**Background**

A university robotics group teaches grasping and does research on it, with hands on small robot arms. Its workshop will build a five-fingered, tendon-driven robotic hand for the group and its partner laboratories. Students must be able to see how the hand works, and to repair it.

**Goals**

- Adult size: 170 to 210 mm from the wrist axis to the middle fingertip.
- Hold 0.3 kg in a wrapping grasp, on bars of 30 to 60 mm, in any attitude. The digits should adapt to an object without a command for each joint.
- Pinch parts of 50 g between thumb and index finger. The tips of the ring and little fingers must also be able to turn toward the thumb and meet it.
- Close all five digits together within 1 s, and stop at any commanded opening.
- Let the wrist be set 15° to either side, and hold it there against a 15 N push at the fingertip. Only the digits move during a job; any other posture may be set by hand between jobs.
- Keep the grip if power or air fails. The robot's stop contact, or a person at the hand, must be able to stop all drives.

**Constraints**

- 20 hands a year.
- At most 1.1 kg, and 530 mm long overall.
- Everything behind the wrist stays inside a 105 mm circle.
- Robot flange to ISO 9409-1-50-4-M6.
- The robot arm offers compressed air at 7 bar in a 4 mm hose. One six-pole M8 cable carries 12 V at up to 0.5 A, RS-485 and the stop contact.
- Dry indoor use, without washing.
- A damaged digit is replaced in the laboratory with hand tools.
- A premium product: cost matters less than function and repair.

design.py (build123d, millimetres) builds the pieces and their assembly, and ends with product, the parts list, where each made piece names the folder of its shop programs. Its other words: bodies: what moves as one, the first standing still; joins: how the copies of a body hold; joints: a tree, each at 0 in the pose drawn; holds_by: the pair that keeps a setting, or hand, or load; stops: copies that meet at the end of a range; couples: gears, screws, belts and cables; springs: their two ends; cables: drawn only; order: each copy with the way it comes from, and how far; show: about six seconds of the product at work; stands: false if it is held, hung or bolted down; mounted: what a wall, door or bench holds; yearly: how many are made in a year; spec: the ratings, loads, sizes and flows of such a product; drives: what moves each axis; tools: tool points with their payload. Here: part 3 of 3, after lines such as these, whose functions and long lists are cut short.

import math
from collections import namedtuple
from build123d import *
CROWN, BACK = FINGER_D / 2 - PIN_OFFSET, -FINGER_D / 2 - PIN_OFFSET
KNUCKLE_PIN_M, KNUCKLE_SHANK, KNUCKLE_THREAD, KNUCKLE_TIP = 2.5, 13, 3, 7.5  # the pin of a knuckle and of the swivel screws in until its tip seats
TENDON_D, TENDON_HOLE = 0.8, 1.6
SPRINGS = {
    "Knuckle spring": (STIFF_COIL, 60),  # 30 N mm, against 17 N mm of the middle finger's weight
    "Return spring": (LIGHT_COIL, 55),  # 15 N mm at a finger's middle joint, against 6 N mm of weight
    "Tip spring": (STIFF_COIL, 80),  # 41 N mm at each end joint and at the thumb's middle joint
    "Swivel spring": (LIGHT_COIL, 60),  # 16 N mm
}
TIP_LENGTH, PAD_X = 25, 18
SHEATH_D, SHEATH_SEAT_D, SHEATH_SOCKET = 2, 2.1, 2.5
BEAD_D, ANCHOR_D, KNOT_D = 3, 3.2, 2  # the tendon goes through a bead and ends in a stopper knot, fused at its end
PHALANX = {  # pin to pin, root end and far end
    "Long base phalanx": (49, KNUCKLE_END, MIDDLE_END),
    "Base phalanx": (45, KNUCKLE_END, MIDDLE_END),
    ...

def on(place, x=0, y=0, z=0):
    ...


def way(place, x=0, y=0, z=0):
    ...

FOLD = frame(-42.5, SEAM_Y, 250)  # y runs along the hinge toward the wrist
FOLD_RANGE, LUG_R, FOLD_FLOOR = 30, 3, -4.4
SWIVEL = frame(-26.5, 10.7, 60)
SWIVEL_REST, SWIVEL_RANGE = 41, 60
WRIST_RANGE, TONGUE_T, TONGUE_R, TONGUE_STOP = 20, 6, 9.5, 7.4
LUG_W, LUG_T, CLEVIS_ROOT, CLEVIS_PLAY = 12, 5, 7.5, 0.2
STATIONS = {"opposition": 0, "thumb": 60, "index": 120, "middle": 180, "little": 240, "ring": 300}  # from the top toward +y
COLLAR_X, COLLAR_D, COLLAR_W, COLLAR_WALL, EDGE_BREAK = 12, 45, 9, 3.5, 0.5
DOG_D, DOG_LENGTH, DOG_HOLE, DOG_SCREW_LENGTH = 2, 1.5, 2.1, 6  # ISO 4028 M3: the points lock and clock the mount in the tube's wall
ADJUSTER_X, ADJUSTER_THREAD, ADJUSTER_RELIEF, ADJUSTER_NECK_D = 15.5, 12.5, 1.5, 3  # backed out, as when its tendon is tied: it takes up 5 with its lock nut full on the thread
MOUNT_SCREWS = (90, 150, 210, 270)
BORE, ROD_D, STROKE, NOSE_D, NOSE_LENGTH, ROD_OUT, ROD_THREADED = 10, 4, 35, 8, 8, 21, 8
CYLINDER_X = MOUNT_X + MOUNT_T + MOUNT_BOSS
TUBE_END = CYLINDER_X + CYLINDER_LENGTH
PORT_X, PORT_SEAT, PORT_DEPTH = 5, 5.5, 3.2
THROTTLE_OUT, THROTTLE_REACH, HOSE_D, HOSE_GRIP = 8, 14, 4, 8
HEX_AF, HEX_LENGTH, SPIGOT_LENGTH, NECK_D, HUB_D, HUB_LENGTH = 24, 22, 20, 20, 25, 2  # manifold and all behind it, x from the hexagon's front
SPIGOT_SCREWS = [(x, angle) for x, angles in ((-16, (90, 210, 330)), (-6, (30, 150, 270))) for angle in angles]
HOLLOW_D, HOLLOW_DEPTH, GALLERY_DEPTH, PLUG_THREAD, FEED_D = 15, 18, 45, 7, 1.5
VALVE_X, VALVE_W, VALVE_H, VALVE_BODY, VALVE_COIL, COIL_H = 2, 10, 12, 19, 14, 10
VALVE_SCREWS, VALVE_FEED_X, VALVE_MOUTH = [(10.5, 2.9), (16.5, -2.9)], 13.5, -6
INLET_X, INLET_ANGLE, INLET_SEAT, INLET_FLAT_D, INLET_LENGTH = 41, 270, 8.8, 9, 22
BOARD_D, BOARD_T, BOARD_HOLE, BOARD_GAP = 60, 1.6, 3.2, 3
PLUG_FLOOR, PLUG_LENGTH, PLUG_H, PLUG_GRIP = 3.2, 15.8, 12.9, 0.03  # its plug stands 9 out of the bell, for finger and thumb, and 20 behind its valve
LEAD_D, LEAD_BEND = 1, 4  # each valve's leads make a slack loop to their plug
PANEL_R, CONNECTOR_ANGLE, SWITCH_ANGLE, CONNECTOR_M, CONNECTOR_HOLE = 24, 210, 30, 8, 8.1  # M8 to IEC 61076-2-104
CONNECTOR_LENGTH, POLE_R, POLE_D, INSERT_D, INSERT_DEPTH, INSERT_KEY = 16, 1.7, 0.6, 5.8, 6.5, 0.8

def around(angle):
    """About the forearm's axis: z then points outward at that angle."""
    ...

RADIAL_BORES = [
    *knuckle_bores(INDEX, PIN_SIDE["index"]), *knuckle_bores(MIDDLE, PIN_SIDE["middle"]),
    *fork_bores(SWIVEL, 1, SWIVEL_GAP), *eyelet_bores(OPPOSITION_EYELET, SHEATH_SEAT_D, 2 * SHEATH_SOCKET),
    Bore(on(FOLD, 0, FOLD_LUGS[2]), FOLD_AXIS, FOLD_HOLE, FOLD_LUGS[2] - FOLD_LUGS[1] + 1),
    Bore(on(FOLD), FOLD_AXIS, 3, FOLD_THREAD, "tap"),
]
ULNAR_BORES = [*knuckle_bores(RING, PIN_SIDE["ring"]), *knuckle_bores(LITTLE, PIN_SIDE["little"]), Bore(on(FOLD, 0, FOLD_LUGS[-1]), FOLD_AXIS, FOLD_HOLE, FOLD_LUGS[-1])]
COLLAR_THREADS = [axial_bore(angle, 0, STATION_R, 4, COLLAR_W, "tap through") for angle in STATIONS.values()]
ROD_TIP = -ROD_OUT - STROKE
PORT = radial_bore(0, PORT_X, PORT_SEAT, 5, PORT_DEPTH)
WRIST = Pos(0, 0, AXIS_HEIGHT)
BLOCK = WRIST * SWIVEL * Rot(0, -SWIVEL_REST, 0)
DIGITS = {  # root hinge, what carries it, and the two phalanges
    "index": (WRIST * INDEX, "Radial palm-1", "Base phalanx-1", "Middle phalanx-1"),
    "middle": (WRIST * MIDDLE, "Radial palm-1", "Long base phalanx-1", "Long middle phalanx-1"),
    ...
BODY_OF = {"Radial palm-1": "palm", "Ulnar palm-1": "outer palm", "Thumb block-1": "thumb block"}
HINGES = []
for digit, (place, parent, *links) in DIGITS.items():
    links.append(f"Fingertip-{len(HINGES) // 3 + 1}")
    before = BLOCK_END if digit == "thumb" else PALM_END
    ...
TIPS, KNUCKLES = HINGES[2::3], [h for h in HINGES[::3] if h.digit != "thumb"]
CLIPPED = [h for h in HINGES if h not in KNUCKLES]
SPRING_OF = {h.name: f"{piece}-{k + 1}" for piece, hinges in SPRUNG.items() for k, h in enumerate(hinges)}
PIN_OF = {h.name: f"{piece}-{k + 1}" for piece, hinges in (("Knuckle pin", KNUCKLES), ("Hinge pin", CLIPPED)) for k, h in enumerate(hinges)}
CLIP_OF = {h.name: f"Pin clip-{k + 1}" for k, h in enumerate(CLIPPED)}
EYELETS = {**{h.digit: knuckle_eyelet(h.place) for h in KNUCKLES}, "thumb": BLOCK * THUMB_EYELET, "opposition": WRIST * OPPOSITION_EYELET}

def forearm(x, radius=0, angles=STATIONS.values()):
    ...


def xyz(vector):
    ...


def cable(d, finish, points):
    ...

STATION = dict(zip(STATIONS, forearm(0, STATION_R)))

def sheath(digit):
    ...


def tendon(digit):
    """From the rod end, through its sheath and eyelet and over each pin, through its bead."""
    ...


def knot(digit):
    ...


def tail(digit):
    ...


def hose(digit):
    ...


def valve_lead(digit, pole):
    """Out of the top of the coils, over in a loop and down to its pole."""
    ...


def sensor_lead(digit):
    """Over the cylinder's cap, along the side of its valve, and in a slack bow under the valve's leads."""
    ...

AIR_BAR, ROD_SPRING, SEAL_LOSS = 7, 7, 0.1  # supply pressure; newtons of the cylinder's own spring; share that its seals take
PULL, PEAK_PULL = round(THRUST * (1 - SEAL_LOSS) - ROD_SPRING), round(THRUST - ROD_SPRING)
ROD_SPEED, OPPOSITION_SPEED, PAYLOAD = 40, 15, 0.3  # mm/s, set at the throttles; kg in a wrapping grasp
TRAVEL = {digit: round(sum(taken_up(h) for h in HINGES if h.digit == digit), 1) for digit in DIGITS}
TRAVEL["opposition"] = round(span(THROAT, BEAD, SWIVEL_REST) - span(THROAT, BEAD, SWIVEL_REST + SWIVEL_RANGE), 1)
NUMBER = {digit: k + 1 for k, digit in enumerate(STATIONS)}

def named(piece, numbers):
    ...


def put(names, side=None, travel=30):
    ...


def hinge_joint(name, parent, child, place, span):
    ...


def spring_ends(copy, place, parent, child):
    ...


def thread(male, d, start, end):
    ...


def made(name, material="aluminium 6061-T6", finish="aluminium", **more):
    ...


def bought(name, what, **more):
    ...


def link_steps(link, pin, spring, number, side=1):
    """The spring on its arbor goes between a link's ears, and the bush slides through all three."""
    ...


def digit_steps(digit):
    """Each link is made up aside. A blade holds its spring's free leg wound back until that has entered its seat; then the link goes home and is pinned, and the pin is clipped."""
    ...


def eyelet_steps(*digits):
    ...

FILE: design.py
def radial_steps(piece, angles, first=1, each=1):
    return [put(named(piece, range(first + k * each, first + (k + 1) * each)), way(around(angle), z=1)) for k, angle in enumerate(angles)]


X, Z = Vector(1, 0, 0), Vector(0, 0, 1)
CYLINDER = f"round air cylinder, CJ2 pattern, bore {BORE} x stroke {STROKE}, single-acting, spring extend, magnetic piston, short rod thread, 7 bar"
BOARD_PARTS = [*named("Valve socket", 6), "Connector-1", "Stop switch-1"]
EYELET_OF = {digit: f"Eyelet-{k + 1}" for k, digit in enumerate(EYELETS)}
BLOCK_OF = {**{digit: DIGITS[digit][1] for digit in DIGITS}, "opposition": "Radial palm-1"}
bodies = {"forearm": [], **{body: [copy] for copy, body in BODY_OF.items()}}
bodies["palm"] += ["Radial plate-1", *named("Plate screw", 4), "Knuckle pin-5", "Fold screw-1", *named("Fold washer", 2), *named("Fold disc spring", 4)]
bodies["outer palm"] += ["Ulnar plate-1", *named("Plate screw", (5, 6))]
bodies["thumb block"] += ["Hinge bush-16", "Spring arbor-16", "Swivel spring-1", "Tendon stop-6"]
for h in HINGES:
    bodies[BODY_OF[h.parent]] += [PIN_OF[h.name]] + ([CLIP_OF[h.name]] if h in CLIPPED else [])
    bodies[BODY_OF[h.child]] += [f"Hinge bush-{h.number}", f"Spring arbor-{h.number}", SPRING_OF[h.name]] + [f"Tendon stop-{h.number // 3}", f"Tip cap-{h.number // 3}"] * (h in TIPS)
for digit, n in NUMBER.items():
    bodies[BODY_OF[BLOCK_OF[digit]]].append(EYELET_OF[digit])
    bodies[f"{digit} rod"] = [f"Piston rod-{n}", f"Rod end-{n}", f"Lock nut-{n + len(STATIONS)}"]


def pose(seconds, **shares):
    return {"move": {f"{digit} pull": round(share * TRAVEL[digit], 2) for digit, share in shares.items()}, "seconds": seconds}


product = {
    "name": "Five-fingered tendon hand with pneumatic forearm",
    "yearly": 20,
    "pieces": {name: piece for entry in [
        *[made(name, "aluminium 7075-T6") for name in (*PHALANX, "Fingertip", "Thumb block")],  # for their thin ears
        *[made(name) for name in ("Wrist clevis", "Cylinder mount", "Manifold", "Rear flange")],
        *[made(name, threads=[thread(False, bore.d, bore.at, bore.at + bore.along * bore.depth) for bore in bores if bore.kind == "tap through"])
          for name, bores in (("Radial palm", RADIAL_BORES), ("Ulnar palm", ULNAR_BORES))],
        made("Collar", threads=[thread(False, 4, bore.at, bore.at + bore.along * bore.depth) for bore in COLLAR_THREADS]),
        made("Forearm tube", finish="black anodised"),
        made("Radial plate", "aluminium 5052-H32"),
        made("Ulnar plate", "aluminium 5052-H32"),
        made("Hinge bush", "phosphor bronze", "bronze"),
        made("Spring arbor", "acetal (POM)", "white plastic"),
        made("Tip cap", "silicone rubber", "black plastic", flexible=True),
        made("Hinge pin", "stainless steel 420", "stainless steel"),
        made("Knuckle pin", "stainless steel 420", "stainless steel", threads=[thread(True, KNUCKLE_PIN_M, (0, 0, KNUCKLE_SHANK), (0, 0, KNUCKLE_SHANK + KNUCKLE_THREAD))]),
        *[made(name, "spring steel", "steel", flexible=True) for name in SPRINGS],
        made("Adjuster", "brass C360", "nickel", threads=[thread(True, 4, (0, 0, 0), (ADJUSTER_THREAD, 0, 0))]),
        made("Rod end", "stainless steel 303", "stainless steel"),
        made("Fold washer", "phosphor bronze", "bronze"),
        made("Wrist washer", "phosphor bronze", "bronze"),
        made("Wrist tab washer", "phosphor bronze", "bronze"),
        made("Valve board", "FR4", "green"),
        *[bought(name, what, finish="stainless steel") for name, what in {
            "Pivot screw": "ISO4762 M5x20", "Pivot nut": "ISO7040 M5", "Fold screw": "ISO4762 M3x25", "Clevis screw": "ISO4762 M3x8", "Valve screw": "ISO4762 M2x16",
            "Tube screw": "ISO7380 M3x6", "Board screw": "ISO7380 M3x8", "Plate screw": "ISO7380 M2.5x5", "Flange screw": "ISO4762 M4x10", "Lock nut": "ISO4035 M4",
            "Cross pin": "ISO2338 3x26", "Flange dowel": "ISO2338 3x8", "Pin clip": "DIN6799 1.5"}.items()],
        bought("Wrist disc spring", "conical spring washer M5 to DIN 6796, 11 x 5.3 x 1.2, free height 1.55", material="stainless spring steel 301", finish="stainless steel", grams=0.7),
        bought("Fold disc spring", "disc spring 8 x 3.2 x 0.5, free height 0.7", material="stainless spring steel 301", finish="stainless steel", grams=0.17, flexible=True),
        bought("Dog screw", "dog-point set screw M3 x 6 to ISO 4028", material="stainless steel 304", finish="stainless steel", grams=0.2,
               threads=[thread(True, 3, (0, 0, 0), (0, 0, DOG_LENGTH - DOG_SCREW_LENGTH))]),
        bought("Gallery plug", "blanking plug M6 with sealing ring, 10 bar", material="brass C360", finish="nickel", grams=2.6, threads=[thread(True, 6, (0, 0, 0), (0, 0, -5))]),
        bought("Tendon stop", "polished stainless bead 3 mm, bore 1", material="stainless steel 304", finish="stainless steel", grams=0.1),
        bought("Eyelet", "polished ceramic yarn eyelet 3.5 x 1.2 x 3", material="ceramic", finish="white plastic", grams=0.1),
        bought("Air cylinder", CYLINDER, material="stainless steel 304", finish="stainless steel", grams=34,
               threads=[thread(True, NOSE_D, (-NOSE_LENGTH, 0, 0), (0, 0, 0)), thread(False, 5, PORT.at, PORT.at + PORT.along * PORT_DEPTH)]),
        bought("Piston rod", CYLINDER, material="stainless steel 304", finish="chrome", grams=7, threads=[thread(True, ROD_D, (ROD_TIP, 0, 0), (ROD_TIP + ROD_THREADED, 0, 0))]),
        bought("Stroke sensor", f"magnetic position sensor, {STROKE} mm range, 12 V 20 mA, 0 to 10 V out", material="PA6", finish="black plastic", grams=1.7),
        bought("Sensor clip", "sensor clip for an 11 mm cylinder barrel", material="acetal (POM)", finish="black plastic", grams=0.5, flexible=True),
        bought("Throttle", "banjo throttle for both directions, M5 with sealing ring to 4 mm push-in, 10 bar", material="brass C360", finish="nickel", grams=6, threads=[thread(True, 5, (0, 0, 0), (0, 0, -2.7))]),
        bought("Air inlet", "push-in fitting with check valve, M5 with sealing ring to 4 mm, 10 bar", material="brass C360", finish="nickel", grams=5, threads=[thread(True, 5, (0, 0, 0), (0, 0, -3.4))]),
        bought("Valve", "3/3 solenoid poppet valve 10 mm, closed centre, two coils 12 V 0.5 W, 7 bar, with manual vent, gasket and 4 mm push-in elbow", material="PBT-GF30", finish="light grey plastic", grams=16),
        bought("Valve socket", "Molex KK 254 header with friction lock, 6 pins, 4 A", material="PA6", finish="white plastic", grams=0.8),
        bought("Valve plug", "Molex KK 254 crimp plug with polarising ribs, 6 poles, 4 A", material="PA6", finish="white plastic", grams=1),
        bought("Connector", "M8 screw-locking panel connector, male, A-coded, 6 poles, solder pins, 30 V 1.5 A", material="brass C360", finish="nickel", grams=4,
               threads=[thread(True, CONNECTOR_M, (0, 0, BOARD_GAP), (0, 0, CONNECTOR_LENGTH))]),
        bought("Connector nut", "panel nut M8x1, 10 across flats", material="brass C360", finish="nickel", grams=0.6, threads=[thread(False, CONNECTOR_M, (0, 0, 0), (0, 0, 2))]),
        bought("Stop switch", "sub-miniature toggle switch, solder pins, 28 V 3 A", material="PA6", finish="red plastic", grams=2),
    ] for name, piece in entry.items()},
    "bodies": bodies,
    "joins": [
        *[[CLIP_OF[h.name], PIN_OF[h.name], "snap"] for h in CLIPPED],
        *[[f"Hinge bush-{h.number}", h.child, "glue"] for h in HINGES],  # bushes: retaining compound, cured before the link is pinned
        ["Hinge bush-16", "Thumb block-1", "glue"],
        *[[f"Tip cap-{h.number // 3}", h.child, "glue"] for h in TIPS],  # silicone adhesive: a worn cap is peeled off
        *[[EYELET_OF[digit], BLOCK_OF[digit], "glue"] for digit in EYELETS],  # eyelets and collar: epoxy
        ["Collar-1", "Forearm tube-1", "glue"],
        ["Cross pin-1", "Collar-1", "glue"],
        ["Flange dowel-1", "Rear flange-1", "press"],
        *[[f"Sensor clip-{n}", f"Air cylinder-{n}", "clamp"] for n in NUMBER.values()],
        *[[f"Stroke sensor-{n}", f"Sensor clip-{n}", "press"] for n in NUMBER.values()],
        *[[part, "Valve board-1", "solder"] for part in BOARD_PARTS],
        *[[f"Valve plug-{n}", f"Valve socket-{n}", "press"] for n in NUMBER.values()],  # a friction lock that fingers part
        *[[f"Air cylinder-{n}", "Cylinder mount-1", "glue"] for n in NUMBER.values()],  # medium threadlocker keeps each port turned outward
        ["Fold screw-1", "Radial palm-1", "glue"],  # medium threadlocker: it breaks away at 0.7 N m, and the fold drags the head with 0.22
    ],
    "joints": [
        {"name": "wrist", "type": "hinge", "on": "forearm", "moves": "palm", "at": xyz(WRIST.position), "axis": [0, 0, 1], "range": [-WRIST_RANGE, WRIST_RANGE], "holds_by": ["Wrist washer-1", "Radial palm-1"]},
        {**hinge_joint("palm fold", "palm", "outer palm", WRIST * FOLD, [0, FOLD_RANGE]), "holds_by": ["Fold washer-1", "Ulnar palm-1"]},
        hinge_joint("thumb swivel", "palm", "thumb block", WRIST * SWIVEL, [0, SWIVEL_RANGE]),
        *[hinge_joint(h.name, BODY_OF[h.parent], BODY_OF[h.child], h.pin, [0, h.curl]) for h in HINGES],
        *[{"name": f"{digit} pull", "type": "slide", "on": "forearm", "moves": f"{digit} rod", "at": xyz(on(STATION[digit], CYLINDER_X)), "axis": [1, 0, 0], "range": [0, TRAVEL[digit]]} for digit in STATIONS],
    ],
    "stops": [
        *[{"joint": "wrist", "at": at, "between": ["Radial palm-1", "Wrist clevis-1"]} for at in (-WRIST_RANGE, WRIST_RANGE)],
        *[{"joint": "palm fold", "at": at, "between": ["Ulnar palm-1", "Radial palm-1"]} for at in (0, FOLD_RANGE)],
        *[{"joint": "thumb swivel", "at": at, "between": ["Thumb block-1", "Radial palm-1"]} for at in (0, SWIVEL_RANGE)],
        *[{"joint": h.name, "at": at, "between": [h.child, h.parent]} for h in HINGES for at in (0, h.curl)],
    ],
    "couples": [
        *[{"follows": h.name, "drive": f"{h.digit} pull", "ratio": h.curl / TRAVEL[h.digit], "cable": True} for h in HINGES],
        {"follows": "thumb swivel", "drive": "opposition pull", "ratio": SWIVEL_RANGE / TRAVEL["opposition"], "cable": True},
    ],
    "drives": [{"joint": f"{digit} pull", "by": [f"Air cylinder-{n}", f"Piston rod-{n}"], "rated": PULL, "peak": PEAK_PULL,
                "speed": OPPOSITION_SPEED if digit == "opposition" else ROD_SPEED} for digit, n in NUMBER.items()],
    # The hand's one payload of 0.3 kg, which its links carry in a wrapping grasp, is put at the five fingertips
    "tools": [{"on": h.child, "at": xyz(on(h.place, PAD_X, 0, CROWN)), "payload_kg": PAYLOAD / len(TIPS)} for h in TIPS],
    "springs": [
        *[spring_ends(SPRING_OF[h.name], h.pin, BODY_OF[h.parent], BODY_OF[h.child]) for h in HINGES],
        spring_ends("Swivel spring-1", WRIST * SWIVEL, "palm", "thumb block"),
    ],
    # Air: 7 bar at the inlet -> check valve -> gallery -> valve n -> hose n -> throttle n -> front port of cylinder n. One coil of a valve fills its cylinder,
    # the other vents it, and with both off the air is shut in. The controller pulses them until stroke sensor n shows the rod where it is wanted;
    # a rod that stops short under full pressure has gripped something. At a stop, or if power or air is lost, the hand keeps its grip.
    # 12 V, 0.5 A: robot -> connector J1 (poles 1 and 2) -> fuse F1 -> diode D1 -> regulator U1, and by sockets J2 to J7 to the six sensors (20 mA each).
    # 12 V valve rail, 0.25 A: J1 pole 5 -> the robot's stop contact -> pole 6 -> stop switch SW1 -> J2 to J7 -> coils (42 mA, one of a valve at a time)
    # -> transistors Q1 to Q12 (115 mA, each with a flyback diode). Either stop cuts all six drives and leaves the logic on.
    # 5 V, 40 mA: regulator -> controller U3, which reads the sensors and the valve rail through dividers, and RS-485 transceiver U2 (J1 poles 3 and 4).
    # Tendons are braided UHMWPE cord (600 N), sheaths steel coil lined with PTFE, hoses 4 x 2.5, sensor leads three-core.
    # A tendon, its knot and its tail are one cord, and a sheath's bow shifts with the wrist
    "cables": [
        *[cable(TENDON_D, "white plastic", tendon(digit)) for digit in STATIONS],
        *[cable(SHEATH_D, "stainless steel", sheath(digit)) for digit in STATIONS],
        *[cable(TENDON_D, "white plastic", tail(digit)) for digit in STATIONS],
        *[cable(KNOT_D, "white plastic", knot(digit)) for digit in STATIONS],
        *[cable(HOSE_D, "black plastic", hose(digit)) for digit in STATIONS],
        *[cable(LEAD_D, colour, valve_lead(digit, pole)) for digit in STATIONS for pole, colour in ((1, "red plastic"), (2, "black plastic"), (3, "blue plastic"))],
        *[cable(2, "black plastic", sensor_lead(digit)) for digit in STATIONS],
    ],
    "order": [
        {"group": "outer palm", "steps": [put("Ulnar palm-1"), *eyelet_steps("ring", "little"), *digit_steps("ring"), *digit_steps("little")]},
        {"group": "thumb", "steps": [*link_steps("Thumb block-1", BLOCK, "Swivel spring-1", 16, -1), *eyelet_steps("thumb"), *digit_steps("thumb")]},
        {"group": "hand", "steps": [
            put("Radial palm-1"), *eyelet_steps("index", "middle", "opposition"), *digit_steps("index"), *digit_steps("middle"),
            put("@thumb", way(SWIVEL, x=1)), put("Knuckle pin-5", way(SWIVEL, y=1), 20),
            put("@outer palm", way(FOLD, x=1)), *[put(name, Z, 15) for name in named("Fold washer", 2) + named("Fold disc spring", 4)[:1]],
            *[{"put": [name], "path": [xyz(way(FOLD, y=0.2)), [0, 0, 15]]} for name in named("Fold disc spring", (2, 3, 4))], put("Fold screw-1", way(FOLD, y=1))]},
        {"group": "collar", "steps": [put("Collar-1"), put("Wrist clevis-1", -X), put(named("Clevis screw", 2), X), *[put(name, X) for name in named("Lock nut", 6)], put(named("Adjuster", 6), X)]},
        {"group": "cylinders", "steps": [
            put("Cylinder mount-1"), *[put([f"Air cylinder-{n}", f"Piston rod-{n}"], X, 70) for n in NUMBER.values()], put(named("Lock nut", range(7, 13)), -X),
            put(named("Rod end", 6), -X), *radial_steps("Throttle", STATIONS.values()), *radial_steps("Sensor clip", STATIONS.values()), put(named("Stroke sensor", 6), X)]},
        {"group": "board", "steps": [put("Valve board-1"), put(BOARD_PARTS, -X)]},
        {"group": "valves", "steps": [
            put("Manifold-1"), put("Gallery plug-1", -X), put("@board", X), put(named("Board screw", 4), X), put("Connector nut-1", -X, 100),
            *radial_steps("Air inlet", [INLET_ANGLE]), *radial_steps("Valve", STATIONS.values()), *radial_steps("Valve screw", STATIONS.values(), each=2)]},
        {"group": "flange", "steps": [put("Rear flange-1"), put("Flange dowel-1", -X)]},
        put("Forearm tube-1"), put("@collar", -X), put("Cross pin-1", Vector(0, 1, 0)),
        put("@cylinders", X, 160), *radial_steps("Dog screw", MOUNT_SCREWS),
        put("@valves", X), *radial_steps("Tube screw", [angle for _, angle in SPIGOT_SCREWS]),
        # With valves and sensors in place, their crimped leads are pushed into the plugs.
        *[{"put": [f"Valve plug-{n}"], "path": [[-PLUG_H, 0, 0], xyz(way(around(STATIONS[digit]), z=30))]} for digit, n in NUMBER.items()],
        # The tab washer slides in over the tongue from the side, and then back into its slot. A key holds the screw while its nut is turned, until the wrist holds 20 N at the middle fingertip.
        put("Wrist washer-1", -X), put("@hand", -X), {"put": ["Wrist tab washer-1"], "path": [[CLEVIS_ROOT - COLLAR_X, 0, 0], [0, -30, 0]]}, put("Pivot screw-1", Z),
        *[put(name, -Z) for name in ("Wrist disc spring-1", "Pivot nut-1")],
        # The sheaths are laid now. Each tendon is knotted, stretched at 100 N and threaded from its bead. It is tied off with its rod out and its adjuster
        # backed out as drawn; the adjuster takes up what the knots give in running in.
        *[put(f"Tendon stop-{k + 1}", way(place, z=1), 10) for k, place in enumerate([*(h.place for h in TIPS), BLOCK])],
        put("Radial plate-1", -Z), put("Ulnar plate-1", -Z), put(named("Plate screw", 6), -Z),
        put("@flange", X), put(named("Flange screw", 4), -X, 15),
    ],
    "show": [
        {"move": {"wrist": 15, "palm fold": 20}, "seconds": 0.5},
        pose(0.6, thumb=0.65, little=0.63, ring=0.4),
        pose(0.6, thumb=0, little=0, ring=0),
        {"move": {"wrist": 0, "palm fold": 0}, "seconds": 0.5},
        pose(0.5, thumb=0.39, index=0.55),
        pose(0.3, thumb=0.15),
        pose(0.5, opposition=0.6, middle=0.55, ring=0.55, little=0.55),
        pose(0.4, opposition=0, thumb=0),
        pose(0.4, index=1, middle=1, ring=1, little=0.95),
        pose(0.8, index=0, middle=0, ring=0, little=0),
        pose(0.7, thumb=1),
        pose(0.7, thumb=0),
        pose(0.6, opposition=1),
        pose(0.6, opposition=0),
    ],
    "stands": False,
    "mounted": ["Rear flange-1"],
    "spec": {
        "grams": 860,
        "volts": 12, "watts": 5,
        "mates": [["Rear flange-1", "PCD 50"]],
        "loads": [{"in": "Manifold-1", "bar": AIR_BAR}],
        "work": [{"drive": "middle pull", "by": "fluid", "out": "middle knuckle", "travel": KNUCKLES[1].curl, "rated": PULL}],
        "flows": [{"of": "air", "bar": AIR_BAR, "in": xyz(on(forearm(TUBE_END + INLET_X, INLET_SEAT, [INLET_ANGLE])[0], z=INLET_LENGTH - 1)), "out": xyz(on(port, z=2)), "bore": FEED_D - 0.1}
                  for port in forearm(TUBE_END + VALVE_X + VALVE_FEED_X, HEX_AF / 2, (0, 180))],
    },
}
